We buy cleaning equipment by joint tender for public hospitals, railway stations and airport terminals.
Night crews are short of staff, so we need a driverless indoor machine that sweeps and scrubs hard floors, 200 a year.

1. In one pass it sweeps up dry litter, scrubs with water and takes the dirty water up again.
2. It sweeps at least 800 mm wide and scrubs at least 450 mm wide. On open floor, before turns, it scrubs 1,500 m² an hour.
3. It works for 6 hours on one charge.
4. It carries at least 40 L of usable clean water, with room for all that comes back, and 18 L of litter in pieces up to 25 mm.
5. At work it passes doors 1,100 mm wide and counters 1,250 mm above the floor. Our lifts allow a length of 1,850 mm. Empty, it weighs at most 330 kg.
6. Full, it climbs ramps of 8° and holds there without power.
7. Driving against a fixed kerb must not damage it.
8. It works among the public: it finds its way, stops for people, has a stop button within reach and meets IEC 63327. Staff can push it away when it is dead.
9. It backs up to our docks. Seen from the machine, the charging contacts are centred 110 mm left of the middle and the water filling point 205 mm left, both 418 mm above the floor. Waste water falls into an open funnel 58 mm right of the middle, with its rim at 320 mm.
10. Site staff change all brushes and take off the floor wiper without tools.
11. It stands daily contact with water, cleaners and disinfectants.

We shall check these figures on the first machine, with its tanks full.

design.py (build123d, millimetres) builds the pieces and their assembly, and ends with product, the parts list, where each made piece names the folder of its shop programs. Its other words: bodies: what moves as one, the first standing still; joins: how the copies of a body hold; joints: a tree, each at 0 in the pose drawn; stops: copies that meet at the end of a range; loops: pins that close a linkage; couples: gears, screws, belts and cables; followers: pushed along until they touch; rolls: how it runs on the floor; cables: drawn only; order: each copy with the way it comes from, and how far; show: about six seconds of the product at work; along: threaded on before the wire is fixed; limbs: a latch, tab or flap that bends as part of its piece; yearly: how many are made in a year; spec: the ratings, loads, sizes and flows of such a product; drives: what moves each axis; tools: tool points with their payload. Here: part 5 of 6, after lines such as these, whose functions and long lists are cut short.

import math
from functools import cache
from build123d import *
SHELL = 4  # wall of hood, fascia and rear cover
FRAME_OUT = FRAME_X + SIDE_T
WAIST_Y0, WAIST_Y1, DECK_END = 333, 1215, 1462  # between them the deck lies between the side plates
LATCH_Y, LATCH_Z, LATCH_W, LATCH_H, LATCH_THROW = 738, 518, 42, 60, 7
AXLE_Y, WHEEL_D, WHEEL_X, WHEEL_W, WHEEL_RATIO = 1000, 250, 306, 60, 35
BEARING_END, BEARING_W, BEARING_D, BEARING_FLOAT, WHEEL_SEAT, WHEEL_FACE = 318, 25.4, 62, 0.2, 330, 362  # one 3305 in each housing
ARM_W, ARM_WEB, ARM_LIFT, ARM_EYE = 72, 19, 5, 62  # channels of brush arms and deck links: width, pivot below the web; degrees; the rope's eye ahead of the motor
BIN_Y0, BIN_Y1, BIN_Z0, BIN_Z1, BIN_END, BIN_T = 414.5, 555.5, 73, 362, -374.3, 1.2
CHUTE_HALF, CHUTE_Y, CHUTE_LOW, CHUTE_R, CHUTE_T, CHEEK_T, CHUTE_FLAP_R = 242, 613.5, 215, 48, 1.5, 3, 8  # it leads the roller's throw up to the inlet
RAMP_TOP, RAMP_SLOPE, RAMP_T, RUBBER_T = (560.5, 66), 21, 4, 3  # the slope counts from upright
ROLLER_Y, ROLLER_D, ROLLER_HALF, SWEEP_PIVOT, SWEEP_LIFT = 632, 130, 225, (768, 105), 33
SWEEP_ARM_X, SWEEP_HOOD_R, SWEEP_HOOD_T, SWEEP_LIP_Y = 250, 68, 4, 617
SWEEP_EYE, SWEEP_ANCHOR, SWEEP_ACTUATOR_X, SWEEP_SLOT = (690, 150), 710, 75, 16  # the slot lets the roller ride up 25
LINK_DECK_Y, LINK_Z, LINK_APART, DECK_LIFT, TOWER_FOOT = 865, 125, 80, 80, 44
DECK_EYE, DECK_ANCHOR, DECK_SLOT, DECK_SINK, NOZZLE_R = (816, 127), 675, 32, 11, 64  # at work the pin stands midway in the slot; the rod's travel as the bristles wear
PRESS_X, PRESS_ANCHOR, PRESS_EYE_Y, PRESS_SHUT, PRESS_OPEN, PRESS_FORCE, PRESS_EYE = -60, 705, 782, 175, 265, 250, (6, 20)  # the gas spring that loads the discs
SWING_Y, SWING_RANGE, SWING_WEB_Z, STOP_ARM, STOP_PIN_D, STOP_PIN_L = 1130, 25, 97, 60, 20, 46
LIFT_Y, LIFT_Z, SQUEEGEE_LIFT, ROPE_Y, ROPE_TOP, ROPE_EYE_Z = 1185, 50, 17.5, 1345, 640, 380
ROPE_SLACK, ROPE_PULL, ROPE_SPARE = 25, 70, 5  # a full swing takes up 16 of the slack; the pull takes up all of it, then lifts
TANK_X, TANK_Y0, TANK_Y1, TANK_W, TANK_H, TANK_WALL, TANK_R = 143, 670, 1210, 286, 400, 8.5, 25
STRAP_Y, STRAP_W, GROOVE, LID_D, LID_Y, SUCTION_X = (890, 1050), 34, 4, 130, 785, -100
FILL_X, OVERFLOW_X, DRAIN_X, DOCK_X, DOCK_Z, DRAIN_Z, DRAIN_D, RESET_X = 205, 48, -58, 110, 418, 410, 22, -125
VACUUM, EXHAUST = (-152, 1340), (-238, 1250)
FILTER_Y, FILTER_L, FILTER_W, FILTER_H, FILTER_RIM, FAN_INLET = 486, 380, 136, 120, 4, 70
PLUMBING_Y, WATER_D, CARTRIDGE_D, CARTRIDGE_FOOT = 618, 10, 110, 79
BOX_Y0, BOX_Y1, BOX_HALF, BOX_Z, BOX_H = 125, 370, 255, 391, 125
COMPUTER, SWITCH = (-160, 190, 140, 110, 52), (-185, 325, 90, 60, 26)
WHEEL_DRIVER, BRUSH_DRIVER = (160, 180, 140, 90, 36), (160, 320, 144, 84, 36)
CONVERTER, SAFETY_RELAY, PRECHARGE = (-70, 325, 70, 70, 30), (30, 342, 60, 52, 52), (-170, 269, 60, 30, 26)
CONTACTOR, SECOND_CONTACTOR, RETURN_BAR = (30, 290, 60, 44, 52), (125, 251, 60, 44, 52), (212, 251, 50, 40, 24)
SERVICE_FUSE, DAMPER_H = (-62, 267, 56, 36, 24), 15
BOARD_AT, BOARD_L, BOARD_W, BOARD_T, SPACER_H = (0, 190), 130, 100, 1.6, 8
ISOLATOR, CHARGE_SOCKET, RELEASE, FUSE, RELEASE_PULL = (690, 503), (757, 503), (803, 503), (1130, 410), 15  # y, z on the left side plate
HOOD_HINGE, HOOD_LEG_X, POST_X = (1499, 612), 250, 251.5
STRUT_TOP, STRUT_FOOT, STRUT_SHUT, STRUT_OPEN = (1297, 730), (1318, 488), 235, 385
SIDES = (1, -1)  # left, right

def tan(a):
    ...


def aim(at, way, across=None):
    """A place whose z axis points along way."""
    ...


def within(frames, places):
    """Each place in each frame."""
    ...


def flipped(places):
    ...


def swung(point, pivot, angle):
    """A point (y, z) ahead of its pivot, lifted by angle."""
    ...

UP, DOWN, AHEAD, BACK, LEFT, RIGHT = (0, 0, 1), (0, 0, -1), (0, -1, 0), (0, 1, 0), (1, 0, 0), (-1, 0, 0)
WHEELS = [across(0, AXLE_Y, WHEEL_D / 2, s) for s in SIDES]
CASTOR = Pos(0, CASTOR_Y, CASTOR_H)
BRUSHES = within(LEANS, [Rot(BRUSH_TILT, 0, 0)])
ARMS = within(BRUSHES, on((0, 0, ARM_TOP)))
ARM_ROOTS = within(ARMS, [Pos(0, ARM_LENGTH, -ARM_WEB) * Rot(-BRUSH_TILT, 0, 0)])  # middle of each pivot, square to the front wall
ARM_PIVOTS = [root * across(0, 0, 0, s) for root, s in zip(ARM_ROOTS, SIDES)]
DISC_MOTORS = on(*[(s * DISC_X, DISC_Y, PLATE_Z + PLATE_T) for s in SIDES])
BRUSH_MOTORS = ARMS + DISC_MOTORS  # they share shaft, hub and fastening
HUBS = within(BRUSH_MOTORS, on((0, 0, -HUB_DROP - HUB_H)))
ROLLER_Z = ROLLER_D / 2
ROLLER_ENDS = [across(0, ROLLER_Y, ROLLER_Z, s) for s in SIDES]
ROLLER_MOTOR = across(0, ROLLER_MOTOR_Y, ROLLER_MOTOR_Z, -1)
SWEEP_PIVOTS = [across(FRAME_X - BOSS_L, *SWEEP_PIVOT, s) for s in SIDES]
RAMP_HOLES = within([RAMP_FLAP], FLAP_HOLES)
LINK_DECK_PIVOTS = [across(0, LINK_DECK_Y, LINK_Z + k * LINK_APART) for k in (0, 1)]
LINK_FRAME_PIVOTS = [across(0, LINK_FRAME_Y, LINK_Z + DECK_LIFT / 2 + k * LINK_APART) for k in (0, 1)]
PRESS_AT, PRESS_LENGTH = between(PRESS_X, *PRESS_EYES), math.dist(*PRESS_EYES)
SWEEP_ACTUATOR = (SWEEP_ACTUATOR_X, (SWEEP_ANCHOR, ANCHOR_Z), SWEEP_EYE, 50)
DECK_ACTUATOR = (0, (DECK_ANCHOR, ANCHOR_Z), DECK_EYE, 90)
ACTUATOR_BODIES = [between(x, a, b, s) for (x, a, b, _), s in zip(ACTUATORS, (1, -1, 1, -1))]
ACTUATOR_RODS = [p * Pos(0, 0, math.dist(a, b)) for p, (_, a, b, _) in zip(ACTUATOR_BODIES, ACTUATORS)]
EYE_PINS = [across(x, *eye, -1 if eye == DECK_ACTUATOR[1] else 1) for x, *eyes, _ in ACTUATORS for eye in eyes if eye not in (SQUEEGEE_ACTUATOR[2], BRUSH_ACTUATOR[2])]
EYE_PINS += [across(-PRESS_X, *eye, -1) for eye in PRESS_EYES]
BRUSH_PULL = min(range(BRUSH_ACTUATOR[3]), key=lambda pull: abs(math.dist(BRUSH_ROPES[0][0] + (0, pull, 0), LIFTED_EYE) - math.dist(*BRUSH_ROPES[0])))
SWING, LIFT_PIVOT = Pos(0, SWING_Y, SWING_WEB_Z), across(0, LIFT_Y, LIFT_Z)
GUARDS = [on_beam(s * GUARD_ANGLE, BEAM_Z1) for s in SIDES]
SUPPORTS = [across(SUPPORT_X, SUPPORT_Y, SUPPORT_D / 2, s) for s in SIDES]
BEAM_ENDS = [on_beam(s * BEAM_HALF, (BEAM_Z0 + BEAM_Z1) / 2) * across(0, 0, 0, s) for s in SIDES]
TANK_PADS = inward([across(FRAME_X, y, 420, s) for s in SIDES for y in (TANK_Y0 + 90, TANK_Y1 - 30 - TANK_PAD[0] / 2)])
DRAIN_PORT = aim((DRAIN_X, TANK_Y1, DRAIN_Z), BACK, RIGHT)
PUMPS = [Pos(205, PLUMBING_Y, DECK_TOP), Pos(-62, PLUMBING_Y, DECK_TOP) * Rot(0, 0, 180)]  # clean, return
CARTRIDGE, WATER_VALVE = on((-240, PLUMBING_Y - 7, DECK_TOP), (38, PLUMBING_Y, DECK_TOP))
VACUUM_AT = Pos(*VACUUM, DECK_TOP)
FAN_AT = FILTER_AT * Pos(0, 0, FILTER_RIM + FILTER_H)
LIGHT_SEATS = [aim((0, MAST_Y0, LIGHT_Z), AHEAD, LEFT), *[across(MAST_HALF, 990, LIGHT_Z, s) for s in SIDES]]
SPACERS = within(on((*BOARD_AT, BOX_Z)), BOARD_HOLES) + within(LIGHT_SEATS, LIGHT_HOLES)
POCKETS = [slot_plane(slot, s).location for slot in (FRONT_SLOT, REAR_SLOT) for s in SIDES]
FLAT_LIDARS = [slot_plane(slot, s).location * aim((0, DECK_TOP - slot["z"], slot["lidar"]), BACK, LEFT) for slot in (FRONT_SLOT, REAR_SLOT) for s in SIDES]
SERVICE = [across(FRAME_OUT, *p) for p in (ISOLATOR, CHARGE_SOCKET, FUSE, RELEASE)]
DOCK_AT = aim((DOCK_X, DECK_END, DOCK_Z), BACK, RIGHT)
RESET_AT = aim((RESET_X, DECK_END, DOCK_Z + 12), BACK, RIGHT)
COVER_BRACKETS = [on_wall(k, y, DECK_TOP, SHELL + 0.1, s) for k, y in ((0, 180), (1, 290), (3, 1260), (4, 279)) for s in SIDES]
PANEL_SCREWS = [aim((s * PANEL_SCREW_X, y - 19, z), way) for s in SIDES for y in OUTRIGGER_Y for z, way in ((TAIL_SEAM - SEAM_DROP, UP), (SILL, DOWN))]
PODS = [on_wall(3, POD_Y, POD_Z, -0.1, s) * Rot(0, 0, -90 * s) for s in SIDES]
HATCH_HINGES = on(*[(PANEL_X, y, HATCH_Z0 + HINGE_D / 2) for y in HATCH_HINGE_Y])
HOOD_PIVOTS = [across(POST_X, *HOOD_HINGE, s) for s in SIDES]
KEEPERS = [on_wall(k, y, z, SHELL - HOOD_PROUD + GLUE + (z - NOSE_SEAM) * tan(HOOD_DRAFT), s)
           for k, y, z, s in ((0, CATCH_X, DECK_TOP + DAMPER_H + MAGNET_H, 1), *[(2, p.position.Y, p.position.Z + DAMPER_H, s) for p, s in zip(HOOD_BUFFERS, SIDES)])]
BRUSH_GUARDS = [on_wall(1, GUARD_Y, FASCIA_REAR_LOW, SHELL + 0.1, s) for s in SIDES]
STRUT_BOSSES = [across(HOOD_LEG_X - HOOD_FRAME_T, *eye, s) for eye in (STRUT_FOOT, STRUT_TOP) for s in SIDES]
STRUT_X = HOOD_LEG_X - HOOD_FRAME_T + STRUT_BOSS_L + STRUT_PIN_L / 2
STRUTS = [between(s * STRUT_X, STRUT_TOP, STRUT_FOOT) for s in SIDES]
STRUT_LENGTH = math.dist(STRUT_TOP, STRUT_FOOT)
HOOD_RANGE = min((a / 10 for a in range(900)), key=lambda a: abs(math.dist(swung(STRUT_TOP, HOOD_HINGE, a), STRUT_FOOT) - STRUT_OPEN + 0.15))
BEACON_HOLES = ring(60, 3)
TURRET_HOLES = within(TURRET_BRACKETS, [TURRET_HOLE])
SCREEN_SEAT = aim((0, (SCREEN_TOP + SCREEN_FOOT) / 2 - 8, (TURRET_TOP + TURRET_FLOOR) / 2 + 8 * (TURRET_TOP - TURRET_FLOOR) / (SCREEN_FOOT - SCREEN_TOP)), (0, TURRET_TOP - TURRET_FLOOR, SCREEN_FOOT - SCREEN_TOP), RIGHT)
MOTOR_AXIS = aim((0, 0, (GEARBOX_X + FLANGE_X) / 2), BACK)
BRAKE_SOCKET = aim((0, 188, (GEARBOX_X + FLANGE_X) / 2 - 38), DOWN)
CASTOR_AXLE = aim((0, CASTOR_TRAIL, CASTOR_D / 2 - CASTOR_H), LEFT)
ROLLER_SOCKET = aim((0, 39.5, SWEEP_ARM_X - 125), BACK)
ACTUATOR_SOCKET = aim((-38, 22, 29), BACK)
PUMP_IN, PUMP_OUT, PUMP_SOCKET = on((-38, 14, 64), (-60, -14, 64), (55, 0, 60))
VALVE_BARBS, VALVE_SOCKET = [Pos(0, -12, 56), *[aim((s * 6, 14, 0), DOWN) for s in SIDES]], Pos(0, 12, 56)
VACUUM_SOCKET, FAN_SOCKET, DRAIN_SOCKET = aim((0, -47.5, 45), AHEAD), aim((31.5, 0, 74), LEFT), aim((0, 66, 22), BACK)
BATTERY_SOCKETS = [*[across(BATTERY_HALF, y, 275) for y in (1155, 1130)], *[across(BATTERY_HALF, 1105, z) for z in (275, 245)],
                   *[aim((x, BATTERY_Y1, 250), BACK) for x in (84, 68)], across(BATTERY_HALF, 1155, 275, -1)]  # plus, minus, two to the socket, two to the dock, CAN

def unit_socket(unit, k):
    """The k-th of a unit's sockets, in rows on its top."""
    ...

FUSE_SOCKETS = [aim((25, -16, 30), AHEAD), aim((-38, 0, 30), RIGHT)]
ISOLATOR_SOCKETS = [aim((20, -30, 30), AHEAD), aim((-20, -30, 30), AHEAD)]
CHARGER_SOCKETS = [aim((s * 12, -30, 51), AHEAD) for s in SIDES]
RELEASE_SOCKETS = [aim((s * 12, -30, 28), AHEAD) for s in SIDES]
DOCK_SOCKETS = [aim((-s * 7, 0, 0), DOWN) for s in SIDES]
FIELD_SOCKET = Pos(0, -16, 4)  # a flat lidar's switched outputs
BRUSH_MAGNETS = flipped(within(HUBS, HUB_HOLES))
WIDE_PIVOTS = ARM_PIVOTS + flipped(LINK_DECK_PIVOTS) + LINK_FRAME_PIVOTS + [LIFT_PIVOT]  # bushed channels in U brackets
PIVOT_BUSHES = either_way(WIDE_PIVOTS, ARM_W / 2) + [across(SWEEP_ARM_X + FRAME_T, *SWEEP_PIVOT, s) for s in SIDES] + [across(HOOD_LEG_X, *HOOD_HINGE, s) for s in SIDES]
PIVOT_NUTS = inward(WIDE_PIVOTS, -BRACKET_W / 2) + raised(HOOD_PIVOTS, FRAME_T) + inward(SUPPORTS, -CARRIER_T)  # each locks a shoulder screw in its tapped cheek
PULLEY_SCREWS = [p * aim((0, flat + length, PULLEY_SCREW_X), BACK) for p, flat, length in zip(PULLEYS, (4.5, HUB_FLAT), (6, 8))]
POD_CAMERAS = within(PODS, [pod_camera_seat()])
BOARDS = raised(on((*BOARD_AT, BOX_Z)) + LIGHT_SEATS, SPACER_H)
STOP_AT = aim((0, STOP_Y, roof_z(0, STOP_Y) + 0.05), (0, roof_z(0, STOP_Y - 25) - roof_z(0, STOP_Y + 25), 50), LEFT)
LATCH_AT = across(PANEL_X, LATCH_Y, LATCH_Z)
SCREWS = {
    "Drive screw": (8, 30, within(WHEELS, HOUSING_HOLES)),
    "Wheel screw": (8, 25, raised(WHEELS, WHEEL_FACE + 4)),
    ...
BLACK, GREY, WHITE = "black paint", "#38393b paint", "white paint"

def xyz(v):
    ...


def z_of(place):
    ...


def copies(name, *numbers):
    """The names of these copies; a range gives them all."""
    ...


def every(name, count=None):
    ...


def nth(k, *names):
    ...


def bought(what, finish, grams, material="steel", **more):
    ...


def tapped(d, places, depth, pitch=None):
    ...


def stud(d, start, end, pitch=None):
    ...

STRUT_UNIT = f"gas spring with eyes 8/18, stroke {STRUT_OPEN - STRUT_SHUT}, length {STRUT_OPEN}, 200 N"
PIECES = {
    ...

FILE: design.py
    "Touch screen": bought("touch screen 9 inch, 12 V 6 W, bonded", "black plastic", 480, "glass"),
    "Beacon": bought("LED beacon 24 V 5 W, red and blue, 92 mm", "#f07ad8 plastic", 210, "PC", threads=tapped(4, flipped(BEACON_HOLES), 11)),
    "Stop button": bought("flat emergency stop head for a 22.5 hole, twist release", "#c01818 plastic", 40, "PA6", threads=stud(22, 0, -20, 1)),
    "Stop contacts": bought("emergency stop contact block, 2 NC, with ring nut", "black plastic", 35, "PA6", threads=tapped(22, [Pos(0, 0, -SHELL - 0.15)], 16, 1)),
    "Gas spring": bought(STRUT_UNIT, BLACK, 133),
    "Gas spring rod": bought(STRUT_UNIT, "chrome", 95),
}

HAND = ("left", "right")


def bushes(*pivots):
    return copies("Pivot bush", *[2 * k - i for k in pivots for i in (1, 0)])


def brush_drive(k):
    """What turns with the k-th brush shaft."""
    return nth(k, "Hub key", "Brush hub", "Hub washer", "Hub screw") + copies("Brush magnet", range(3 * k - 2, 3 * k + 1))


BODIES = {
    "frame": copies("Deck"),
    "castor fork": copies("Castor fork"),
    "castor wheel": copies("Castor wheel"),
    "sweep head": [*nth(1, "Sweep arm", "Idler arm", "Idler plate", "Idler bar", "Sweep hood", "Chute flap", "Flap", "Flap strap", "Roller motor", "Belt", "Belt guard"), *every("Flap screw", 4),
                   *[c for k in (1, 2) for c in nth(k, "Sweep lug", "Idler knob", "Roller skirt", "Roller bearing outer", "Roller housing", "Belt guard post", "Belt guard screw")],
                   *every("Housing screw"), *every("Roller motor screw"), *bushes(8)],
    "roller": [*nth(1, "Roller brush", "Large pulley", "Large pulley screw"), *every("Roller hub", 2), *every("Roller O-ring", 2), *every("Drive pin", 2), *every("Roller bearing inner", 2)],
    "roller rotor": nth(1, "Roller rotor", "Small pulley", "Small pulley screw"),
    "sweep actuator": copies("Short actuator"),
    "sweep rod": copies("Short actuator rod") + nth(2, "Eye pin", "Eye nut") + copies("Float washer", 1, 2),
    "lower link": copies("Deck link", 1) + bushes(3, 5),
    "upper link": copies("Deck link", 2) + bushes(4, 6),
    "scrub deck": [*nth(1, "Scrub plate", "Deck tower", "Spring lug"), *[c for k in (1, 2) for c in nth(k, "Deck lug", "Skirt band", "Skirt", "Nozzle", "Disc motor")], *every("Disc motor screw"),
                   *copies("Long pivot", 3, 4), *copies("Pivot nut", 3, 4), *nth(8, "Eye pin", "Eye nut")],
    "deck spring": copies("Deck spring"),

    "deck spring rod": copies("Deck spring rod"),
    "deck actuator": copies("Deck actuator"),
    "deck rod": copies("Deck actuator rod") + nth(5, "Eye pin", "Eye nut") + copies("Float washer", 3, 4),
    "swing": [*nth(1, "Swing bracket", "Swing hub"), *every("Swing bush", 2), *nth(7, "Long pivot", "Pivot nut")],
    "squeegee": [*nth(1, "Carrier", "Hose neck", "Eye bolt", "Eye bolt nut", "Squeegee beam", "Rear blade", "Front blade", "Rear strap", "Front strap"), *every("Blade screw"), *bushes(7),
                 *every("Blade plug", 2), *every("Star knob", 2), *every("Guard pivot", 2), *every("Support pivot", 2), *copies("Pivot nut", 10, 11), *every("Support washer", 2),
                 *nth(1, "Wheel bracket left", "Wheel bracket right"), *every("Bracket screw"), *every("Beam end", 2), *every("End screw")],
    "squeegee rod": copies("Squeegee actuator rod"),
    "brush rod": copies("Short actuator rod", 2),
    "release handle": copies("Release handle"),
    "bin": nth(1, "Bin trough", "Bin front", "Bin end", "Bin door", "Bin pull"),
    "hatch": nth(1, "Hatch", "Latch") + every("Hinge sleeve half", 2),
    "latch": copies("Latch slider"),
    "hood": [*nth(1, "Hood", "Hood tail", "Light strip", "Nose lens", "Hood frame", "Well drain", "Lidar mast", "Dome lidar", "Light band", "Turret", "Turret cap", "Touch screen", "Beacon collar", "Beacon", "Stop button", "Stop contacts"),
             *every("Mast screw"), *every("Mast nut", 4), *every("Cable grommet", 3), *every("Hood keeper", 3), *every("Dome screw"), *every("Beacon screw"), *every("Light board", 3), *copies("Standoff", range(5, 11)), *copies("Board screw", range(5, 11)),
             *every("Turret bracket", 4), *every("Turret nut", 4), *every("Turret screw"), *copies("Strut boss", 3, 4), *copies("Strut pin", 3, 4), *bushes(9)],
}
for k, hand in enumerate(HAND, 1):
    BODIES |= {
        f"{hand} wheel": nth(k, "Axle", "Axle bearing inner", "Axle sleeve", "Gearbox key", "Wheel key", "Gearbox output", "Wheel centre", "Tyre", "Wheel washer", "Wheel screw"),
        f"{hand} wheel rotor": copies("Wheel rotor", k),
        f"{hand} brush arm": nth(k, "Brush arm", "Height screw", "Side brush motor") + copies("Height nut", k, k + 2) + copies("Motor screw", range(4 * k - 3, 4 * k + 1)) + bushes(k) + nth(k + 1, "Eye bolt", "Eye bolt nut"),
        f"{hand} side brush": nth(k, "Side brush shaft", "Side brush", "Side brush plate") + brush_drive(k),
        f"{hand} disc": nth(k, "Disc shaft", "Disc brush", "Disc brush plate") + brush_drive(k + 2),
        f"{hand} guard roller": nth(k, "Guard roller", "Roller cap"),
        f"{hand} support wheel": copies("Support wheel", k),
        f"{hand} gas spring": copies("Gas spring", k),
        f"{hand} gas spring rod": copies("Gas spring rod", k),
    }


def joined(how, host, *others):
    return [[other, host, how] for group in others for other in ([group] if isinstance(group, str) else group)]


FITTINGS = {  # of each tank: a grommet, and what sits in it
    "Clean tank-1": [nth(1, "Lid seal", "Tank lid"), nth(1, "Port grommet", "Dip tube"), nth(1, "Level grommet", "Level switch"), *zip(copies("Port grommet", 3, 4, 5), every("Tank inlet", 3))],
    "Waste tank-1": [["Lid seal-2", "Suction elbow-1"], ["Port grommet-2", "Return tube-1"], nth(2, "Level grommet", "Level switch"), nth(1, "Hose grommet", "Float valve")],
}
JOINS = [
    *joined("weld", "Deck-1", every("Side plate", 2), nth(1, "Front wall", "Rear wall", "Dock plate", "Actuator post", "Camera plate"), every("Hinge post", 2), copies("Frame lug", 1, 3, 4, 5),
            every("Castor gusset", 2), every("Chute cheek", 2), every("Tank stop", 4)),
    *joined("weld", "Side plate-2", "Bin stop-1"),
    *joined("weld", "Front wall-1", every("Side plate", 2), "Castor plate-1", every("Castor gusset", 2), every("Arm bracket", 2), every("Arm shelf", 2)),
    *joined("weld", "Castor plate-1", every("Castor gusset", 2)),
    *joined("weld", "Battery tray-1", every("Side plate", 2), nth(1, "Rear wall", "Swing post"), every("Stop pin", 2)),
    *joined("weld", "Bin rail-1", every("Side plate", 2)),
    *joined("weld", "Hood frame-1", copies("Strut boss", 3, 4)),
    *joined("weld", "Rear wall-1", "Link bracket-1"),
    *joined("weld", "Actuator post-1", "Frame lug-2"),
    *joined("weld", "Dock plate-1", every("Hinge post", 2)),
    *joined("weld", "Scrub plate-1", "Deck tower-1", every("Deck lug", 2), "Spring lug-1", every("Skirt band", 2)),
    *joined("weld", "Sweep hood-1", nth(1, "Sweep arm", "Idler arm"), every("Sweep lug", 2)),
    *joined("weld", "Idler plate-1", "Idler bar-1"),
    *joined("weld", "Bin trough-1", nth(1, "Bin front", "Bin end", "Bin door")),
    *joined("weld", "Swing bracket-1", "Swing hub-1"),
    *joined("weld", "Carrier-1", "Hose neck-1"),
    *joined("weld", "Side panel left-1", "Hatch stop-1", every("Hinge pin half", 2)),
    *joined("weld", "Hatch-1", every("Hinge sleeve half", 2)),
    *joined("snap", "Hatch-1", "Latch-1"),
    *joined("glue", "Deck-1", "Dust seal-1"),
    *joined("glue", "Bin stop-1", "Bin magnet-1"),
    *joined("glue", "Bin trough-1", "Bin pull-1"),
    *joined("glue", "Sweep hood-1", "Chute flap-1"),
    *joined("glue", "Fascia-1", every("Front pocket", 2), "Camera window-1", every("Marker lamp", 2), every("Brush guard", 2), every("Cover bracket", 4)),
    *joined("glue", "Rear cover-1", every("Rear pocket", 2), every("Camera pod", 2), copies("Cover bracket", range(5, 9))),
    *joined("glue", "Hood-1", nth(1, "Hood tail", "Light strip", "Nose lens", "Hood frame", "Well drain", "Beacon collar"), every("Hood keeper", 3)),
    *joined("glue", "Light band-1", every("Turret bracket", 4)),
    *[[*nth(k, "Turret nut", "Turret bracket"), "press"] for k in range(1, 5)],
    *joined("glue", "Squeegee beam-1", every("Blade plug", 2)),
    *joined("glue", "Turret-1", nth(1, "Light band", "Turret cap", "Touch screen")),
    *[[seal, other, "press"] for tank_, pairs in FITTINGS.items() for seal, fitting in pairs for other in (tank_, fitting)],
    *joined("press", "Hood-1", every("Cable grommet", 3)),
    *joined("press", "Deck link-1", bushes(3, 5)),
    *joined("press", "Deck link-2", bushes(4, 6)),
    *joined("press", "Carrier-1", bushes(7)),
    *joined("press", "Hood frame-1", bushes(9), every("Mast nut", 4)),
    *joined("press", "Swing hub-1", every("Swing bush", 2)),
    *joined("clamp", "Squeegee actuator-1", "Tube clip-1"),
    *joined("clamp", "Short actuator-2", "Tube clip-2"),
    *[[f"Brush magnet-{k + 1}", (every("Side brush plate", 2) + every("Disc brush plate", 2))[k // 3], "magnet"] for k in range(len(BRUSH_MAGNETS))],
]
for k, (arm, cheek) in enumerate((("Idler arm-1", "Idler plate-1"), ("Sweep arm-1", "Sweep arm-1")), 1):
    JOINS += [
        *joined("weld", f"Chute cheek-{k}", nth(1, "Chute", "Ramp bar", "Bin rail")),
        *joined("weld", f"Side plate-{k}", f"Pivot boss-{k}", copies("Outrigger", 2 * k - 1, 2 * k)),
        *joined("glue", f"Side plate-{k}", copies("Tank pad", 2 * k - 1, 2 * k)),
        *joined("weld", f"Hinge post-{k}", f"Strut boss-{k}"),
        *joined("press", f"Axle-{k}", f"Axle bearing inner-{k}"),
        *joined("press", f"Bearing housing-{k}", nth(k, "Axle seal", "Axle bearing outer")),
        *joined("press", f"Brush arm-{k}", bushes(k)),
        *joined("press", arm, bushes(8)[k - 1]),
        *joined("press", f"Roller hub-{k}", nth(k, "Drive pin", "Roller bearing inner")),
        *joined("press", f"Roller O-ring-{k}", f"Roller hub-{k}", "Roller brush-1"),
        *joined("press", f"Roller housing-{k}", f"Roller bearing outer-{k}"),
        *joined("press", f"Guard roller-{k}", f"Roller cap-{k}"),
        *joined("glue", f"Skirt band-{k}", f"Skirt-{k}"),
        *joined("glue", cheek, f"Roller skirt-{k}"),
        *joined("glue", f"Brush guard-{k}", f"Brush skirt-{k}"),
    ]


def hinge(name, on_body, place, axis=None, moves=None, **more):
    return {"name": name, "type": "hinge", "on": on_body, "moves": moves or name, "at": xyz(place), "axis": xyz(axis) if axis else z_of(place), **more}


def slide(name, on_body, moves, place, axis, travel, **more):
    return {"name": name, "type": "slide", "on": on_body, "moves": moves, "at": xyz(place), "axis": xyz(axis), "range": travel, **more}


def stroke_to(actuator, eye):
    """How far an actuator's rod moves when its eye goes to this place."""
    return round(math.dist(actuator[1], eye) - math.dist(*actuator[1:3]), 1)


def floating(name, on_body, pin, slot, turn, ram, travel):
    """An actuator whose rod's pin slides and turns in a slot."""
    return [{**slide(f"{name} float", on_body, f"{name} rod", pin, DOWN, {"slide": [0, slot], "turn": turn}), "type": "turn-slide", "about": list(LEFT), "holds_by": "load", "after": {f"{name} stroke": 0}},
            slide(f"{name} stroke", f"{name} rod", f"{name} actuator", ram, -ram.z_axis.direction, travel, after={f"{name} float.slide": 0})]


def loop(first, second, place):
    return {"between": [first, second], "at": xyz(place), "axis": list(LEFT)}


def drive(joint, by, rated, peak, speed, **more):
    return {"joint": joint, "by": by, "rated": rated, "peak": peak, "speed": speed, **more}


# Sweep head and scrub deck hang on pins in slots. At work the rods run on, so that both stand on the floor and ride over it:
# the head under its weight, the deck under its weight and its gas spring, 450 N together. Both sink as their bristles wear.
# The brush driver stops each actuator at the ends of its joint's range by its position feedback; the end switches lie beyond them.
SWEEP_TRAVEL = [stroke_to(SWEEP_ACTUATOR, swung(SWEEP_EYE, SWEEP_PIVOT, angle)) for angle in (SWEEP_LIFT, -3)]
DECK_TRAVEL = [stroke_to(DECK_ACTUATOR, (DECK_EYE[0], DECK_EYE[1] + DECK_LIFT)), DECK_SINK]
JOINTS = [
    hinge("castor swivel", "frame", CASTOR, moves="castor fork"),
    hinge("castor wheel", "castor fork", CASTOR * CASTOR_AXLE),
    hinge("sweep lift", "frame", (0, *SWEEP_PIVOT), RIGHT, "sweep head"),
    hinge("roller", "sweep head", ROLLER_ENDS[0], RIGHT),  # its bristles run forward on the floor, and throw the litter up the ramp and the chute into the bin
    hinge("roller rotor", "sweep head", ROLLER_MOTOR, RIGHT),
    *floating("sweep", "sweep head", EYE_PINS[1], SWEEP_SLOT, [-5, 46], ACTUATOR_RODS[0], SWEEP_TRAVEL),
    hinge("deck lift", "frame", LINK_FRAME_PIVOTS[0], RIGHT, "lower link"),
    hinge("upper link", "frame", LINK_FRAME_PIVOTS[1], RIGHT),
    hinge("deck level", "lower link", LINK_DECK_PIVOTS[0], moves="scrub deck"),
    *floating("deck", "scrub deck", EYE_PINS[4], DECK_SLOT, [-3, 14], ACTUATOR_RODS[2], DECK_TRAVEL),
    hinge("deck spring", "frame", EYE_PINS[6]),
    slide("deck spring rod", "deck spring", "deck spring rod", PRESS_AT, z_of(PRESS_AT), [round(length - PRESS_LENGTH, 1) for length in (PRESS_SHUT, PRESS_OPEN)], after={"deck float.slide": 0}),
    hinge("squeegee swing", "frame", SWING, moves="swing", range=[-SWING_RANGE, SWING_RANGE]),
    hinge("squeegee lift", "swing", LIFT_PIVOT, moves="squeegee", range=[-SQUEEGEE_LIFT * ROPE_SPARE / ROPE_PULL, SQUEEGEE_LIFT]),  # below 0 it follows a dip in the floor
    slide("squeegee stroke", "frame", "squeegee rod", ACTUATOR_RODS[1], UP, [-ROPE_SPARE, ROPE_PULL]),
    slide("brush stroke", "frame", "brush rod", ACTUATOR_RODS[3], BACK, [0, BRUSH_PULL]),
    slide("brake release", "frame", "release handle", SERVICE[3], LEFT, [0, RELEASE_PULL], holds_by=nth(1, "Brake release", "Release handle")),
    slide("bin", "frame", "bin", (0, FILTER_Y, BIN_Z0), LEFT, [0, 780], comes_out=True),
    hinge("hatch", "frame", HATCH_HINGES[0], BACK, range=[0, 170], after={"latch": LATCH_THROW}, holds_by="hand"),
    slide("latch", "hatch", "latch", LATCH_AT, DOWN, [0, LATCH_THROW]),
    hinge("hood", "frame", (0, *HOOD_HINGE), RIGHT, range=[0, HOOD_RANGE], holds_by=["Gas spring-1", "Gas spring rod-1"]),  # both gas springs hold it open, and the magnet holds it shut
]
LOOPS = [loop("sweep actuator", "frame", EYE_PINS[0]), loop("upper link", "scrub deck", LINK_DECK_PIVOTS[1]), loop("deck actuator", "frame", EYE_PINS[3]), loop("deck spring rod", "scrub deck", EYE_PINS[7])]
COUPLES = [
    {"follows": "roller rotor", "drive": "roller", "between": ["Small pulley-1", "Large pulley-1"], "belt": "Belt-1"},
    {"follows": "squeegee lift", "drive": "squeegee stroke", "ratio": SQUEEGEE_LIFT / ROPE_PULL, "cable": True},  # the mean over the stroke, whose first part only takes up the slack
]
FLAP_ROOT = ROLLER_Z + SWEEP_HOOD_R + SWEEP_HOOD_T + CHUTE_FLAP_R + RUBBER_T
CHUTE_LIMB = {"name": "chute flap", "of": "Chute flap-1", "box": [[-SWEEP_ARM_X, CHUTE_Y - 5, FLAP_ROOT], [SWEEP_ARM_X, ROLLER_Y, CHUTE_LOW + 20]],
              "at": [0, CHUTE_Y + RUBBER_T / 2, FLAP_ROOT], "axis": list(LEFT), "range": [-8, 75]}
STOPS = [
    *[{"joint": "squeegee swing", "at": s * SWING_RANGE, "between": ["Swing bracket-1", f"Stop pin-{k}"]} for k, s in enumerate(SIDES, 1)],
    {"joint": "hatch", "at": 0, "between": ["Hatch-1", "Hatch stop-1"]},
    {"joint": "hood", "at": 0, "between": ["Hood keeper-2", "Damper-6"]},
    {"joint": "sweep float.slide", "at": 0, "between": ["Eye pin-2", "Sweep lug-1"]},
    {"joint": "deck float.slide", "at": 0, "between": ["Eye pin-5", "Deck lug-1"]},
    {"joint": "hood", "at": HOOD_RANGE, "between": ["Gas spring rod-1", "Gas spring-1"]},
    {"joint": "bin", "at": 0, "between": ["Bin end-1", "Bin magnet-1"]},
]
DRIVES = [
    drive("roller", nth(1, "Roller motor", "Roller rotor"), 3, 7, 4800),
    *[drive(joint, nth(k, name, f"{name} rod"), 1500, 1600, 6) for joint, name, k in (
        ("sweep stroke", "Short actuator", 1), ("brush stroke", "Short actuator", 2), ("deck stroke", "Deck actuator", 1), ("squeegee stroke", "Squeegee actuator", 1))],
]
for k, (hand, s) in enumerate(zip(HAND, SIDES), 1):
    JOINTS += [
        hinge(f"{hand} wheel", "frame", WHEELS[k - 1] * Pos(0, 0, WHEEL_SEAT), LEFT),
        hinge(f"{hand} wheel rotor", "frame", WHEELS[k - 1] * MOTOR_AXIS),
        hinge(f"{hand} brush arm", "frame", ARM_PIVOTS[k - 1], -ARM_ROOTS[k - 1].x_axis.direction, range=[0, ARM_LIFT]),
        hinge(f"{hand} side brush", f"{hand} brush arm", ARMS[k - 1]),
        hinge(f"{hand} disc", "scrub deck", DISC_MOTORS[k - 1]),
        hinge(f"{hand} guard roller", "squeegee", GUARDS[k - 1]),
        hinge(f"{hand} support wheel", "squeegee", SUPPORTS[k - 1], LEFT),
        hinge(f"{hand} gas spring", "hood", STRUTS[k - 1], LEFT),
        slide(f"{hand} gas spring rod", f"{hand} gas spring", f"{hand} gas spring rod", STRUTS[k - 1], z_of(STRUTS[k - 1]), [0, round(STRUT_OPEN - STRUT_LENGTH, 1)]),
    ]
    LOOPS += [loop(f"{hand} gas spring rod", "frame", (s * STRUT_X, *STRUT_FOOT))]
    COUPLES += [{"follows": f"{hand} wheel rotor", "drive": f"{hand} wheel", "ratio": s * WHEEL_RATIO, "between": nth(k, "Wheel rotor", "Gearbox output"), "unit": True},
                {"follows": f"{hand} brush arm", "drive": "brush stroke", "ratio": ARM_LIFT / BRUSH_PULL, "cable": True}]
    STOPS += [{"joint": f"{hand} brush arm", "at": 0, "between": nth(k, "Height screw", "Arm shelf")}, {"joint": f"{hand} brush arm", "at": ARM_LIFT, "between": nth(k, "Brush arm", "Arm bracket")}]
    DRIVES += [
        drive(f"{hand} wheel", nth(k, "Wheel stator", "Wheel rotor"), 53, 105, 510, brake=True),
        drive(f"{hand} side brush", nth(k, "Side brush motor", "Side brush shaft"), 5, 10, 600),
        drive(f"{hand} disc", nth(k, "Disc motor", "Disc shaft"), 10, 22, 1440),
    ]


# Screws without a lock nut go in with medium threadlocker, which is not drawn
def put(names, way=UP, travel=60, **more):
    """One step; the copies come from the side that way points to."""
    return [{"put": [names] if isinstance(names, str) else names, "from": xyz(way), "travel": travel, **more}]


def along(name, places, numbers=None, travel=40, sign=1):
    """These copies, each down the z axis of its place."""
    ways = {}
    for k in numbers or range(1, len(places) + 1):
        ways.setdefault(tuple(sign * c + 0.0 for c in z_of(places[k - 1])), []).append(f"{name}-{k}")
    return [step for way, names in ways.items() for step in put(names, way, travel)]


def screw_in(name, numbers=None):
    _, length, places = SCREWS[name]
    return along(name, places, numbers, length + 1)


def first(*names):
    return [{"put": list(names)}]


def group(name, *steps):
    return [{"group": name, "steps": [step for some in steps for step in some]}]


def by_path(names, *moves):
    return [{"put": [names] if isinstance(names, str) else names, "path": [xyz(m) for m in moves]}]


def press_bushes(*pivots):
    return along("Pivot bush", PIVOT_BUSHES, [2 * k - i for k in pivots for i in (1, 0)], 8)


def lock(k, room=30):
    """A pivot's nut comes up from below, so far beside its cheek."""
    return by_path(f"Pivot nut-{k}", Vector(z_of(PIVOT_NUTS[k - 1])) * room, (0, 0, -250))


def pivot_in(*numbers, room=30):
    return along("Long pivot", WIDE_PIVOTS, numbers, 94) + [step for k in numbers for step in lock(k, room)]


def pin_eye(k, pin_way, nut_way, washers=()):
    out = Vector(z_of(EYE_PINS[k - 1]))
    steps = [step for n, s, way in zip(washers, (41, -11), (pin_way, nut_way)) for step in by_path(f"Float washer-{n}", out * s, *way)]
    return steps + by_path(f"Eye pin-{k}", out * 41, *pin_way) + by_path(f"Eye nut-{k}", out * -11, *nut_way)


def fit_hub(k):
    down = -Vector(z_of(HUBS[k - 1]))
    return [*put(f"Hub key-{k}", BRUSH_MOTORS[k - 1].y_axis.direction, 8), *put(f"Brush hub-{k}", down, 30), *put(f"Hub washer-{k}", down, 10), *screw_in("Hub screw", [k]),
            *along("Brush magnet", BRUSH_MAGNETS, range(3 * k - 2, 3 * k + 1), 9)]


def frame_steps():
    return [
        *first("Deck-1"), *put("Front wall-1", DOWN), *put("Rear wall-1", DOWN), *put("Side plate-1", LEFT, 100), *put("Side plate-2", RIGHT, 100), *put("Battery tray-1", DOWN, 80), *put("Bin rail-1", LEFT, 610),
        *put(every("Chute cheek", 2), BACK), *put("Chute-1", BACK), *put("Ramp bar-1", DOWN), *put("Bin stop-1", RIGHT), *put(every("Tank stop", 4)),
        *put("Castor plate-1", DOWN), *put(every("Castor gusset", 2), AHEAD), *put(every("Arm bracket", 2), AHEAD), *put(every("Arm shelf", 2), AHEAD), *put("Link bracket-1", AHEAD),
        *put(["Swing post-1", *every("Stop pin", 2)], DOWN), *put(copies("Frame lug", 1, 3, 5), DOWN, 330), *put("Frame lug-4", AHEAD, 420), *put("Pivot boss-1", RIGHT), *put("Pivot boss-2", LEFT),
        *put(copies("Outrigger", 1, 2), LEFT), *put(copies("Outrigger", 3, 4), RIGHT), *put(every("Hinge post", 2)), *along("Strut boss", STRUT_BOSSES, (1, 2)), *put("Dock plate-1", BACK), *put("Actuator post-1"),
        *put("Frame lug-2", BACK), *put("Camera plate-1", UP, 130), *put("Dust seal-1", DOWN, 10),
        *put("Front flap-1", z_of(RAMP_HOLES[0]), 10), *put("Flap strap-2", z_of(RAMP_HOLES[0]), 10), *screw_in("Flap screw", range(5, 9)),
    ]


def wheel_steps(k):
    out = Vector(SIDES[k - 1], 0, 0)
    return [
        *group(f"axle {k}", first(f"Bearing housing-{k}"), put(nth(k, "Axle bearing inner", "Axle bearing outer"), -out, 40), put(f"Axle-{k}", -out, 80), put(f"Axle seal-{k}", out, 45),
               put(f"Axle sleeve-{k}", out, 45), put(f"Gearbox key-{k}", UP, 10),
               put(nth(k, "Wheel gearbox", "Gearbox output", "Wheel stator", "Wheel rotor", "Wheel brake", "Wheel encoder"), -out, 80)),
        *by_path(f"@axle {k}", -out * 70, (0, -70, 0), (0, 0, -360)), *screw_in("Drive screw", range(4 * k - 3, 4 * k + 1)),
        *put(f"Wheel key-{k}", UP, 10), *put(nth(k, "Wheel centre", "Tyre"), out, 90), *put(f"Wheel washer-{k}", out, 20), *screw_in("Wheel screw", [k]),
    ]


def brush_steps(k):
    up = Vector(z_of(ARMS[k - 1]))
    return [
        *group(f"side brush {k}", first(f"Brush arm-{k}"), press_bushes(k), put(f"Height screw-{k}", up, 35), put(f"Height nut-{k}", up, 10), put(f"Height nut-{k + 2}", -up, 50), put(nth(k, "Side brush motor", "Side brush shaft"), up, 40),
               screw_in("Motor screw", range(4 * k - 3, 4 * k + 1)), put(f"Eye bolt-{k + 1}", up, 15), put(f"Eye bolt nut-{k + 1}", -up, 12), fit_hub(k)),
        *put(f"@side brush {k}", AHEAD, 90), *pivot_in(k, room=9),
    ]


def brush_lift_steps():
    forward = [(0, -200, 0)]
    return [*group("brush actuator", first(*nth(2, "Short actuator", "Short actuator rod")), put("Tube clip-2", AHEAD, 100)), *by_path("@brush actuator", (0, 0, -70), (0, -400, 0)),
            *by_path("Eye pin-6", (85, 0, 0), *forward), *by_path("Eye nut-6", (-11, 0, 0), *forward), *screw_in("Clip screw", (3, 4))]


def roller_end(k):
    out = (SIDES[k - 1], 0, 0)
    return [*group(f"roller end {k}", first(f"Roller hub-{k}"), put(f"Drive pin-{k}", BACK, 50), put(nth(k, "Roller bearing inner", "Roller bearing outer"), out, 50), put(f"Roller housing-{k}", out, 50)),
            *put(f"@roller end {k}", out, 75), *screw_in("Housing screw", range(3 * k - 2, 3 * k + 1))]


def sweep_steps():
    from_below = [(0, 90, 0), (0, 0, -400)]
    return [
        *group("sweep head", first("Sweep hood-1"), put("Idler arm-1", LEFT), put("Sweep arm-1", RIGHT), put(every("Sweep lug", 2)), press_bushes(8), put("Flap-1", BACK, 10), put("Flap strap-1", BACK, 10),
               screw_in("Flap screw", range(1, 5)), put("Chute flap-1"), put("Roller skirt-2", LEFT, 10), roller_end(2), put(nth(1, "Roller motor", "Roller rotor"), LEFT, 45), screw_in("Roller motor screw"),
               put("Small pulley-1", RIGHT, 25), along("Small pulley screw", PULLEY_SCREWS[:1], travel=8), put("Large pulley-1", RIGHT, 25), along("Large pulley screw", PULLEY_SCREWS[1:], travel=10),
               [{"put": ["Belt-1"], "in_place": "wound"}],  # laid on with the motor slid back in its slots
               put(every("Belt guard post", 2), RIGHT, 10), put("Belt guard-1", RIGHT, 40), screw_in("Belt guard screw")),
        *by_path("@sweep head", (0, 6, 0), (0, 0, -240)), *along("Short pivot", flipped(SWEEP_PIVOTS), travel=24),
        *by_path(nth(1, "Short actuator", "Short actuator rod"), (0, 30, 0), (0, 60, -10)), *pin_eye(1, from_below, from_below), *pin_eye(2, from_below, from_below, (1, 2)),
    ]


def roller_steps():
    """As the roller is changed in service: from the left, with the side panel off."""
    return [
        *group("roller", first("Roller brush-1"), put("Roller O-ring-1", LEFT, 20), put("Roller O-ring-2", RIGHT, 20)), *put("@roller", LEFT, 620),
        *group("idler", first("Idler plate-1"), put("Idler bar-1", LEFT), put("Roller skirt-1", RIGHT, 10), roller_end(1)), *put("@idler", LEFT, 190), *put(every("Idler knob", 2), LEFT, 140),
    ]


def deck_steps():
    from_below = [(0, 130, 0), (0, 0, -400)]
    links = [step for k in (1, 2) for step in [*group(f"link {k}", first(f"Deck link-{k}"), press_bushes(k + 2, k + 4)), *put(f"@link {k}", BACK), *along("Long pivot", WIDE_PIVOTS, [k + 2], 94), *along("Pivot nut", PIVOT_NUTS, [k + 2], 10)]]
    motors = [step for k in (1, 2) for step in [*put(nth(k, "Disc motor", "Disc shaft"), UP, 40), *screw_in("Disc motor screw", range(4 * k - 3, 4 * k + 1)), *fit_hub(k + 2)]]
    return [
        *group("scrub deck", first("Scrub plate-1"), put("Deck tower-1"), put(every("Deck lug", 2) + ["Spring lug-1"]), put(every("Skirt band", 2), DOWN), put(every("Skirt", 2), DOWN, 80), links,
               put(every("Nozzle", 2), UP, 20), motors, put(nth(1, "Deck spring", "Deck spring rod"), UP, 30), pin_eye(8, [], [])),
        *by_path(nth(1, "Deck actuator", "Deck actuator rod"), (0, 130, 0), (0, 0, -400)), *pin_eye(4, [(-10, 0, 0), (0, 0, -40), *from_below], from_below),
        *by_path("@scrub deck", (0, 0, -170), (0, 20, 0), (0, 0, -200)), *pivot_in(5, 6),
        *pin_eye(5, *[[(0, -40, 0), (0, 0, 200), (s * 100, 50, 0), (0, 0, 200)] for s in SIDES], (3, 4)),
        *pin_eye(7, *[[(0, 0, -40), (0, 110, 0), (-80, 0, 0), (0, 0, 200)]] * 2),
    ]


def squeegee_steps():
    return [
        *group("swing", first("Swing bracket-1"), put("Swing hub-1", DOWN), put("Swing bush-1", UP, 13), put("Swing bush-2", DOWN, 13)), *put("@swing", DOWN), *put("Swing pivot-1", DOWN, 57),
        *group("carrier", first("Carrier-1"), put("Hose neck-1"), press_bushes(7), put("Eye bolt-1", UP, 15), put("Eye bolt nut-1", DOWN, 12)),
        *put("@carrier", DOWN), *pivot_in(7),
        *group("rope actuator", first(*nth(1, "Squeegee actuator", "Squeegee actuator rod")), put("Tube clip-1", DOWN, 155)), *put("@rope actuator", BACK), *pin_eye(3, [(0, 0, 100)], [(0, 0, 100)]), *screw_in("Clip screw", (1, 2)),
    ]


def wear_part_steps():
    return [
        *[step for k in (1, 2) for step in put(nth(k, "Side brush", "Side brush plate"), -BRUSHES[k - 1].z_axis.direction, 20) + put(nth(k, "Disc brush", "Disc brush plate"), DOWN, 20)],
        *group("squeegee", first("Squeegee beam-1"), put(every("Blade plug", 2), DOWN), put("Rear blade-1", BACK), put("Front blade-1", AHEAD), put("Rear strap-1", BACK), put("Front strap-1", AHEAD), screw_in("Blade screw"),
               put(every("Guard roller", 2)), put(every("Guard pivot", 2), UP, 40), put(every("Roller cap", 2), UP, 10), along("Beam end", BEAM_ENDS, travel=10), screw_in("End screw"),
               put(nth(1, "Wheel bracket left", "Wheel bracket right")), screw_in("Bracket screw"), along("Support washer", SUPPORTS), along("Support wheel", SUPPORTS), along("Support pivot", SUPPORTS),
               along("Pivot nut", PIVOT_NUTS, (10, 11), 12)),
        *put("@squeegee", DOWN, 100), *by_path(every("Star knob", 2), (0, 0, 21), (0, 150, 0)),
    ]


FILTER_WAY = (0, 0, 110), (0, -10, 0), (0, 0, 300)


def service_steps():
    return [
        *group("clean tank", first("Clean tank-1"), put([seal for seal, _ in FITTINGS["Clean tank-1"]], UP, 12), put(nth(1, "Dip tube", "Level switch"), UP, 380), put(every("Tank inlet", 3)), put("Tank lid-1")),
        *group("waste tank", first("Waste tank-1"), put("Drain valve-1", BACK, 20), by_path("Drain nut-1", (0, -30, 0), (SUCTION_X - DRAIN_X, LID_Y - TANK_Y1 + 60, 60), (0, 0, TANK_H)),
               put([seal for seal, _ in FITTINGS["Waste tank-1"]], UP, 12), put(["Return tube-1", "Level switch-2"], UP, 380), put(nth(1, "Float valve", "Float ball"), UP, 110),
               put(nth(1, "Suction elbow", "Debris basket"), UP, 180)),
        *along("Tank pad", TANK_PADS, travel=20), *put("@clean tank", UP, 260), *put("@waste tank", UP, 260), *put(every("Tank strap", 2), UP, 400), *screw_in("Strap screw"),
        *put([*every("Pump", 2), *every("Strainer", 2), *nth(1, "Cartridge filter", "Water valve")]), *screw_in("Foot screw"), *put("Vacuum motor-1", UP, 80), *screw_in("Vacuum screw"), *put("Dock coupling-1", BACK, 35),
        *by_path("Dust filter-1", *FILTER_WAY), *group("filter box", first("Filter box-1"), put("Dust fan-1"), screw_in("Fan screw")), *by_path("@filter box", *FILTER_WAY), *screw_in("Filter screw"),
    ]


def electric_steps():
    return [
        *put(nth(1, "Depth camera", "Nose camera"), AHEAD, 10), *by_path(copies("Camera screw", 1, 2), (0, 32, 0), (0, 0, 200)), *by_path(copies("Camera screw", 3, 4), (0, 20, 0), (0, 0, 200)),
        *put(every("Damper", 7), UP, 10), *put("Hood magnet-1", UP, 10),
        *group("electronics", first("Electronics plate-1"), put(every("Contactor", 2) + nth(1, "Computer", "Ethernet switch", "Wheel driver", "Brush driver", "Converter", "Safety relay", "Service fuse", "Precharge relay", "Return bar")),
               screw_in("Unit screw"), put(every("Standoff", 4), UP, 10), put("Control board-1"), screw_in("Board screw", range(1, 5))),
        *put("@electronics"), *screw_in("Damper screw"), *group("lid", first("Electronics lid-1"), put("Antenna-1", UP, 14), put("Antenna nut-1", DOWN, 12)), *put("@lid", UP, 130), *screw_in("Lid screw"),
        *put(nth(1, "Isolator", "Charge socket", "Main fuse"), LEFT), *put(nth(1, "Brake release", "Release handle"), LEFT), *by_path(every("Service screw"), (120, 0, 0)),
        *put("Dock contacts-1", BACK), *screw_in("Dock screw"), *put("Reset button-1", BACK, 16), *put("Reset contacts-1", AHEAD, 12),
    ]


def cover_steps():
    brackets = along("Cover bracket", COVER_BRACKETS, sign=-1)
    pods = [step for k in (1, 2) for step in [*group(f"pod {k}", first(f"Camera pod-{k}"), put(f"Depth camera-{k + 1}", z_of(POD_CAMERAS[k - 1]), 35), screw_in("Camera screw", (2 * k + 3, 2 * k + 4))),
                                              *put(f"@pod {k}", z_of(PODS[k - 1]))]]
    return [
        *group("fascia", first("Fascia-1"), along("Front pocket", POCKETS[:2], sign=-1), put("Camera window-1", AHEAD, 10),
               put("Marker lamp-1", LEFT, 15), put("Marker lamp-2", RIGHT, 15), put("Brush guard-1", RIGHT, 15), put("Brush guard-2", LEFT, 15), along("Brush skirt", BRUSH_GUARDS, travel=10, sign=-1), brackets[:4]),
        *put("@fascia", AHEAD, 460), *screw_in("Cover screw", range(1, 5)),
        *group("rear cover", first("Rear cover-1"), along("Rear pocket", POCKETS[2:], sign=-1), brackets[4:], pods),
        *put("@rear cover", BACK, 340), *screw_in("Cover screw", range(5, 9)), *put("Drain spout-1", BACK, 35), *put(every("Flat lidar", 4), UP, 95), *screw_in("Lidar screw"),
        *put("Bin magnet-1", LEFT), *put("Side panel right-1", RIGHT),
        *group("left panel", first("Side panel left-1"), put("Hatch stop-1", RIGHT), put(every("Hinge pin half", 2) + every("Hinge sleeve half", 2), RIGHT),
               put("Hatch-1", LEFT), put(nth(1, "Latch", "Latch slider"), RIGHT, 20)),
        *put("@left panel", LEFT), *along("Panel screw", PANEL_SCREWS, travel=7),
        *group("bin", first("Bin trough-1"), put("Bin front-1", AHEAD), put("Bin end-1", RIGHT), put("Bin door-1", LEFT), put("Bin pull-1", DOWN, 35)), *put("@bin", LEFT, 780),
    ]


def hinge_steps():
    struts = [step for k, out in ((1, LEFT), (2, RIGHT)) for step in [*put(f"Strut boss-{k + 2}", out), *put(nth(k, "Gas spring", "Gas spring rod"), out, 25), *put(f"Strut pin-{k + 2}", out, 25)]]
    return [
        *group("hood frame", first("Hood frame-1"), press_bushes(9), put(every("Mast nut", 4), DOWN, 10), struts), *put("@hood frame", UP, 400),
        *along("Short pivot", flipped(SWEEP_PIVOTS + HOOD_PIVOTS), (3, 4), 24), *along("Pivot nut", PIVOT_NUTS, (8, 9), 12),
        *[step for k, s in enumerate(SIDES, 1) for step in by_path(f"Strut pin-{k}", (s * 30, 0, 0), (0, 0, 400))],
    ]


def hood_steps():
    lights = [step for k in (1, 2, 3) for step in [*along("Standoff", SPACERS, (2 * k + 3, 2 * k + 4), 8), *put(f"Light board-{k}", z_of(LIGHT_SEATS[k - 1])), *screw_in("Board screw", (2 * k + 3, 2 * k + 4))]]
    brackets = [step for k in range(1, 5) for step in [*group(f"turret bracket {k}", first(f"Turret bracket-{k}"), put(f"Turret nut-{k}", UP, 10)), *put(f"@turret bracket {k}", DOWN)]]
    bolts = [step for k, p in enumerate(TURRET_HOLES, 1) for step in by_path(f"Turret screw-{k}", (0, 0, -22), (100 - p.position.X, ROPE_Y - 3 - p.position.Y, 0), (0, 0, -900))]
    return [
        *group("hood", first("Hood-1"), put("Hood tail-1", BACK, 10), put("Light strip-1", DOWN, 20), put("Nose lens-1", AHEAD, 10), along("Hood keeper", KEEPERS, sign=-1), put("Well drain-1", UP, 30),
               put("Stop button-1", z_of(STOP_AT), 25), put("Stop contacts-1", -Vector(z_of(STOP_AT)), 25),
               group("beacon", first("Beacon collar-1"), put("Beacon-1"), screw_in("Beacon screw")), put("@beacon")),
        *put("@hood", UP, 520), *put(every("Cable grommet", 3), UP, 14), *group("mast", first("Lidar mast-1"), put("Dome lidar-1"), screw_in("Dome screw"), lights), *put("@mast"), *screw_in("Mast screw"),
        *group("turret", first("Turret-1"), put("Light band-1", DOWN, 150), put("Touch screen-1", z_of(SCREEN_SEAT), 20), put("Turret cap-1"), brackets), *put("@turret", UP, 240), *bolts,
    ]


ORDER = [
    *frame_steps(), *wheel_steps(1), *wheel_steps(2), *put(nth(1, "Castor top", "Castor fork", "Castor wheel"), DOWN), *screw_in("Castor screw"),
    *put("Battery-1", BACK, 450), *screw_in("Battery screw"), *sweep_steps(), *deck_steps(), *roller_steps(), *brush_lift_steps(), *brush_steps(1), *brush_steps(2), *squeegee_steps(),
    *service_steps(), *electric_steps(), *hinge_steps(), *cover_steps(), *hood_steps(), *wear_part_steps(),
]

# ---------------------------------------------------------------- cables and hoses
# Plugs, cable ties, edge guards and hose clips belong to the harness and are not drawn
# Sockets of the control board: what each serves, its pins, and where it stands on the board
BOARD_SOCKETS = {name: (pins, -42 + 21 * (k % 5), 39 * (1 - k // 5)) for k, (name, pins) in enumerate([
    ("supply", 2), ("CAN", 3), ("drivers", 3), ("battery", 3), ("clean level", 3), ("waste level", 3), ("left marker", 2), ("right marker", 2), ("strip", 2), ("beacon", 2),
    ("band", 2), ("drain valve", 2)])}
LIGHT_PLUG = 5  # a light board's two sockets stand on its back, so far above and below the middle


def lead(place, reach, tip=6, body="frame"):
    """The end of a cable: its last corner, and the plug on this socket."""
    return [(body, (place * Pos(0, 0, z)).position) for z in (tip + reach, tip)]

def cable(d, finish, *corners):
    """A cable along straight runs, with each corner bent to 3.3 diameters. A corner is a point on the frame, or a body and a point."""
    corners = [(c[0], Vector(c[1])) if isinstance(c, tuple) and isinstance(c[0], str) else ("frame", Vector(c)) for c in corners]
    runs = [b[1] - a[1] for a, b in zip(corners, corners[1:])]
    ways = [run.normalized() for run in runs]
    stations = [(*corners[0], ways[0])]
    for (body, point), before, after in zip(corners[1:], ways, ways[1:]):
        setback = 3.3 * d * tan(before.get_angle(after) / 2)
        if body != "free" and setback > 0.5:
            stations += [(body, point - before * setback, before), (body, point + after * setback, after)]
    stations.append((*corners[-1], ways[-1]))
    return {"d": d, "finish": finish, "through": [[body, [round(c, 1) for c in point], xyz(way)] for body, point, way in stations]}


def terminal(unit, k=0):
    """Top of a socket in the electronics box: the k-th of a unit, or one of the control board's."""
    if unit in BOARD_SOCKETS:
        return (BOARDS[0] * Pos(*BOARD_SOCKETS[unit][1:], BOARD_T + 8)).position
    return (unit_socket(unit, k) * Pos(0, 0, 6)).position


def light_plug(k, s):
    return (BOARDS[k] * Pos(0, s * LIGHT_PLUG, -6)).position


def jumper(d, finish, start, end, level):
    """Inside the electronics box."""
    return cable(d, finish, tuple(start), (start.X, start.Y, level), (end.X, end.Y, level), tuple(end))


def loom(d, finish, start, exit_y, level, x, z, *corners):
    """From the electronics box through its side at exit_y and level, then rearward in the bay at x and z."""
    side = math.copysign(BOX_HALF - 15, x)
    bay = [(x, exit_y + 70, level), (x, 400, z)] if z else []
    return cable(d, finish, tuple(start), (start.X, start.Y, level), (side, exit_y, level), (x, exit_y, level), *bay, *corners)


def over_hinge(x, *corners):
    """From the right bay up behind the vacuum motor, in a slack bow past the hood's hinge, and on along the hood."""
    return [(x, 1440, 560), ("free", (x, 1375, 650)), *[("hood", c) for c in ((x, 1435, 740), (x, 1435, 850), *corners)]]


def hose(*corners, d=WATER_D):
    return cable(d, "grey plastic", *corners)


def barb(frame, place, reach):
    return lead(frame * place, reach, 16)


def elbow_end(place, reach, height=16, length=30):
    return lead(place * aim((0, 0, height), AHEAD), reach, length)


def back(corners):
    return corners[::-1]


RED, DARK, DATA, YELLOW = "red plastic", "black rubber", "blue plastic", "yellow plastic"
POWER = [
    cable(11, RED, *back(lead(BATTERY_SOCKETS[0], 126)), lead(SERVICE[2] * FUSE_SOCKETS[0], 0)[1]),
    cable(11, RED, lead(SERVICE[2] * FUSE_SOCKETS[1], 0)[1], *lead(SERVICE[0] * ISOLATOR_SOCKETS[0], 57)),
    loom(11, RED, terminal(CONTACTOR, 1), 262, 490, FRAME_OUT + 30, 420, *lead(SERVICE[0] * ISOLATOR_SOCKETS[1], 47)),
    loom(11, DARK, terminal(RETURN_BAR, 2), terminal(RETURN_BAR, 2).Y, 478, 352, 400, (352, BATTERY_SOCKETS[1].position.Y, 400), *lead(BATTERY_SOCKETS[1], 146)),
    jumper(11, RED, terminal(CONTACTOR, 2), terminal(SECOND_CONTACTOR, 1), 492),
    jumper(8, RED, terminal(SECOND_CONTACTOR, 2), terminal(WHEEL_DRIVER, 0), 500),
    jumper(9, RED, terminal(SECOND_CONTACTOR, 5), terminal(BRUSH_DRIVER, 8), 504),
    jumper(8, DARK, terminal(RETURN_BAR, 0), terminal(WHEEL_DRIVER, 1), 464),
    jumper(9, DARK, terminal(RETURN_BAR, 3), terminal(BRUSH_DRIVER, 0), 466),
    jumper(5, RED, terminal(CONTACTOR, 0), terminal(SERVICE_FUSE, 0), 475),
    jumper(5, DARK, terminal(RETURN_BAR, 1), terminal(SERVICE_FUSE, 1), 482),
    jumper(5, DARK, terminal(SERVICE_FUSE, 5), terminal(CONVERTER, 2), 448),
    jumper(4, DARK, terminal(SERVICE_FUSE, 2), terminal("supply"), 460),
    jumper(4, DARK, terminal(SERVICE_FUSE, 4), terminal(SAFETY_RELAY, 0), 470),
    jumper(4, RED, terminal(SERVICE_FUSE, 3), terminal(PRECHARGE, 2), 445),
    jumper(4, RED, terminal(PRECHARGE, 1), terminal(SECOND_CONTACTOR, 4), 507),
    jumper(5, DARK, terminal(CONVERTER, 0), terminal(COMPUTER, 7), 475),
    jumper(4, DARK, terminal(CONVERTER, 1), terminal(SWITCH, 7), 450),
]
for k, finish in enumerate((RED, DARK)):
    plug, port = lead(SERVICE[1] * CHARGER_SOCKETS[k], 160 + 22 * (1 - k)), BATTERY_SOCKETS[3 - k]
    POWER += [
        cable(8, finish, *back(plug), (plug[0][1].X, port.position.Y, plug[0][1].Z), *lead(port, 40)),
        cable(8, finish, *back(lead(BATTERY_SOCKETS[4 + k], 55)), (BATTERY_SOCKETS[4 + k].position.X, 1361, 345), *lead(DOCK_AT * DOCK_SOCKETS[k], 60)),
    ]
SAFETY = [
    jumper(4, YELLOW, terminal(SAFETY_RELAY, 1), terminal(CONTACTOR, 3), 470),
    jumper(4, YELLOW, terminal(SAFETY_RELAY, 5), terminal(SECOND_CONTACTOR, 3), 474),
    jumper(4, YELLOW, terminal(SAFETY_RELAY, 8), terminal(WHEEL_DRIVER, 6), 508),
    jumper(4, YELLOW, terminal(SAFETY_RELAY, 3), terminal(PRECHARGE, 0), 466),
    loom(5, YELLOW, terminal(SAFETY_RELAY, 2), 275, 488, -340, 570, (-340, 1280, 570), (-195, 1280, 560), *over_hinge(-195, *[c for _, c in lead(STOP_AT * aim((0, 0, -42), DOWN), 29)])),
    loom(4, YELLOW, terminal(SAFETY_RELAY, 4), 281, 496, -340, 580, (-340, 1286, 580), (-186, 1286, 560), (-186, DECK_END - 24, 560), *lead(RESET_AT * aim((15, 0, -24), LEFT), 46, 0)),
    *[loom(4, YELLOW, terminal(SAFETY_RELAY, 7 - k), 220, 468, port.position.X, 0, *lead(port, 60)) for k, port in enumerate(within(FLAT_LIDARS[:2], [FIELD_SOCKET]))],
    cable(5, DARK, *back(lead(SERVICE[3] * RELEASE_SOCKETS[0], 154)), (184, RELEASE[0] + 12, 313), *lead(WHEELS[0] * BRAKE_SOCKET, 21)),  # the two Bowden cables of the brakes' release
    cable(5, DARK, *back(lead(SERVICE[3] * RELEASE_SOCKETS[1], 167)), (195, RELEASE[0] - 12, 300), (195, 950, 313), *lead(WHEELS[1] * BRAKE_SOCKET, 205)),
]
MOTORS = [
    loom(7, DARK, terminal(BRUSH_DRIVER, 2), 284, 460, -316, 420, (-316, 690, 420), (-316, 690, 320), (-270, 690, 320), ("free", (-180, 690, 345)), *lead(ROLLER_MOTOR * ROLLER_SOCKET, 35, body="sweep head")),
    loom(5, DARK, terminal(BRUSH_DRIVER, 13), 293, 456, 368, 400, (368, 610, 400), (368, 610, 318), (320, 669, 318), *lead(ACTUATOR_BODIES[0] * ACTUATOR_SOCKET, 60, body="sweep actuator")),
    loom(5, DARK, terminal(BRUSH_DRIVER, 12), 293, 464, 360, 386, (360, 625, 386), (360, 625, 305), (45, 625, 305), *lead(ACTUATOR_BODIES[2] * ACTUATOR_SOCKET, 17, body="deck actuator")),
    loom(5, DARK, terminal(BRUSH_DRIVER, 11), 240, 490, 343, 571, (343, 1235, 571), (70, 1235, 571), (70, 1425, 611), (-45, 1425, 611), *lead(ACTUATOR_BODIES[1] * ACTUATOR_SOCKET, 17)),
    loom(5, DARK, terminal(BRUSH_DRIVER, 14), 298, 474, -324, 0, (-324, 360, 474), (-324, 360, 305), (-324, 240, 305), (-45, 240, 305), *lead(ACTUATOR_BODIES[3] * ACTUATOR_SOCKET, 17)),
    loom(7, DARK, terminal(BRUSH_DRIVER, 9), 293, 466, -330, 535, (-330, 1235, 535), (VACUUM[0], 1235, 535), *lead(VACUUM_AT * VACUUM_SOCKET, 51.5)),
    loom(5, DARK, terminal(BRUSH_DRIVER, 10), 293, 480, 285, 0, (285, FILTER_Y, 570), lead(FAN_AT * FAN_SOCKET, 0)[1]),
    loom(4, DARK, terminal(BRUSH_DRIVER, 1), 290, 492, 278, 0, (278, 570, 492), (52, 575, 492), *lead(WATER_VALVE * VALVE_SOCKET, 40)),
    loom(4, DARK, terminal("drain valve"), 232, 492, -328, 550, (-328, 1223, 550), *lead(DRAIN_PORT * DRAIN_SOCKET, 68)),
    loom(4, DARK, terminal(BRUSH_DRIVER, 16), 296, 484, 270, 0, (270, 560, 484), *lead(PUMPS[0] * PUMP_SOCKET, 46)),
    loom(4, DARK, terminal(BRUSH_DRIVER, 15), 296, 484, -275, 0, (-275, 400, 484), (-200, 450, 515), (-150, 560, 515), *lead(PUMPS[1] * PUMP_SOCKET, 46)),
]
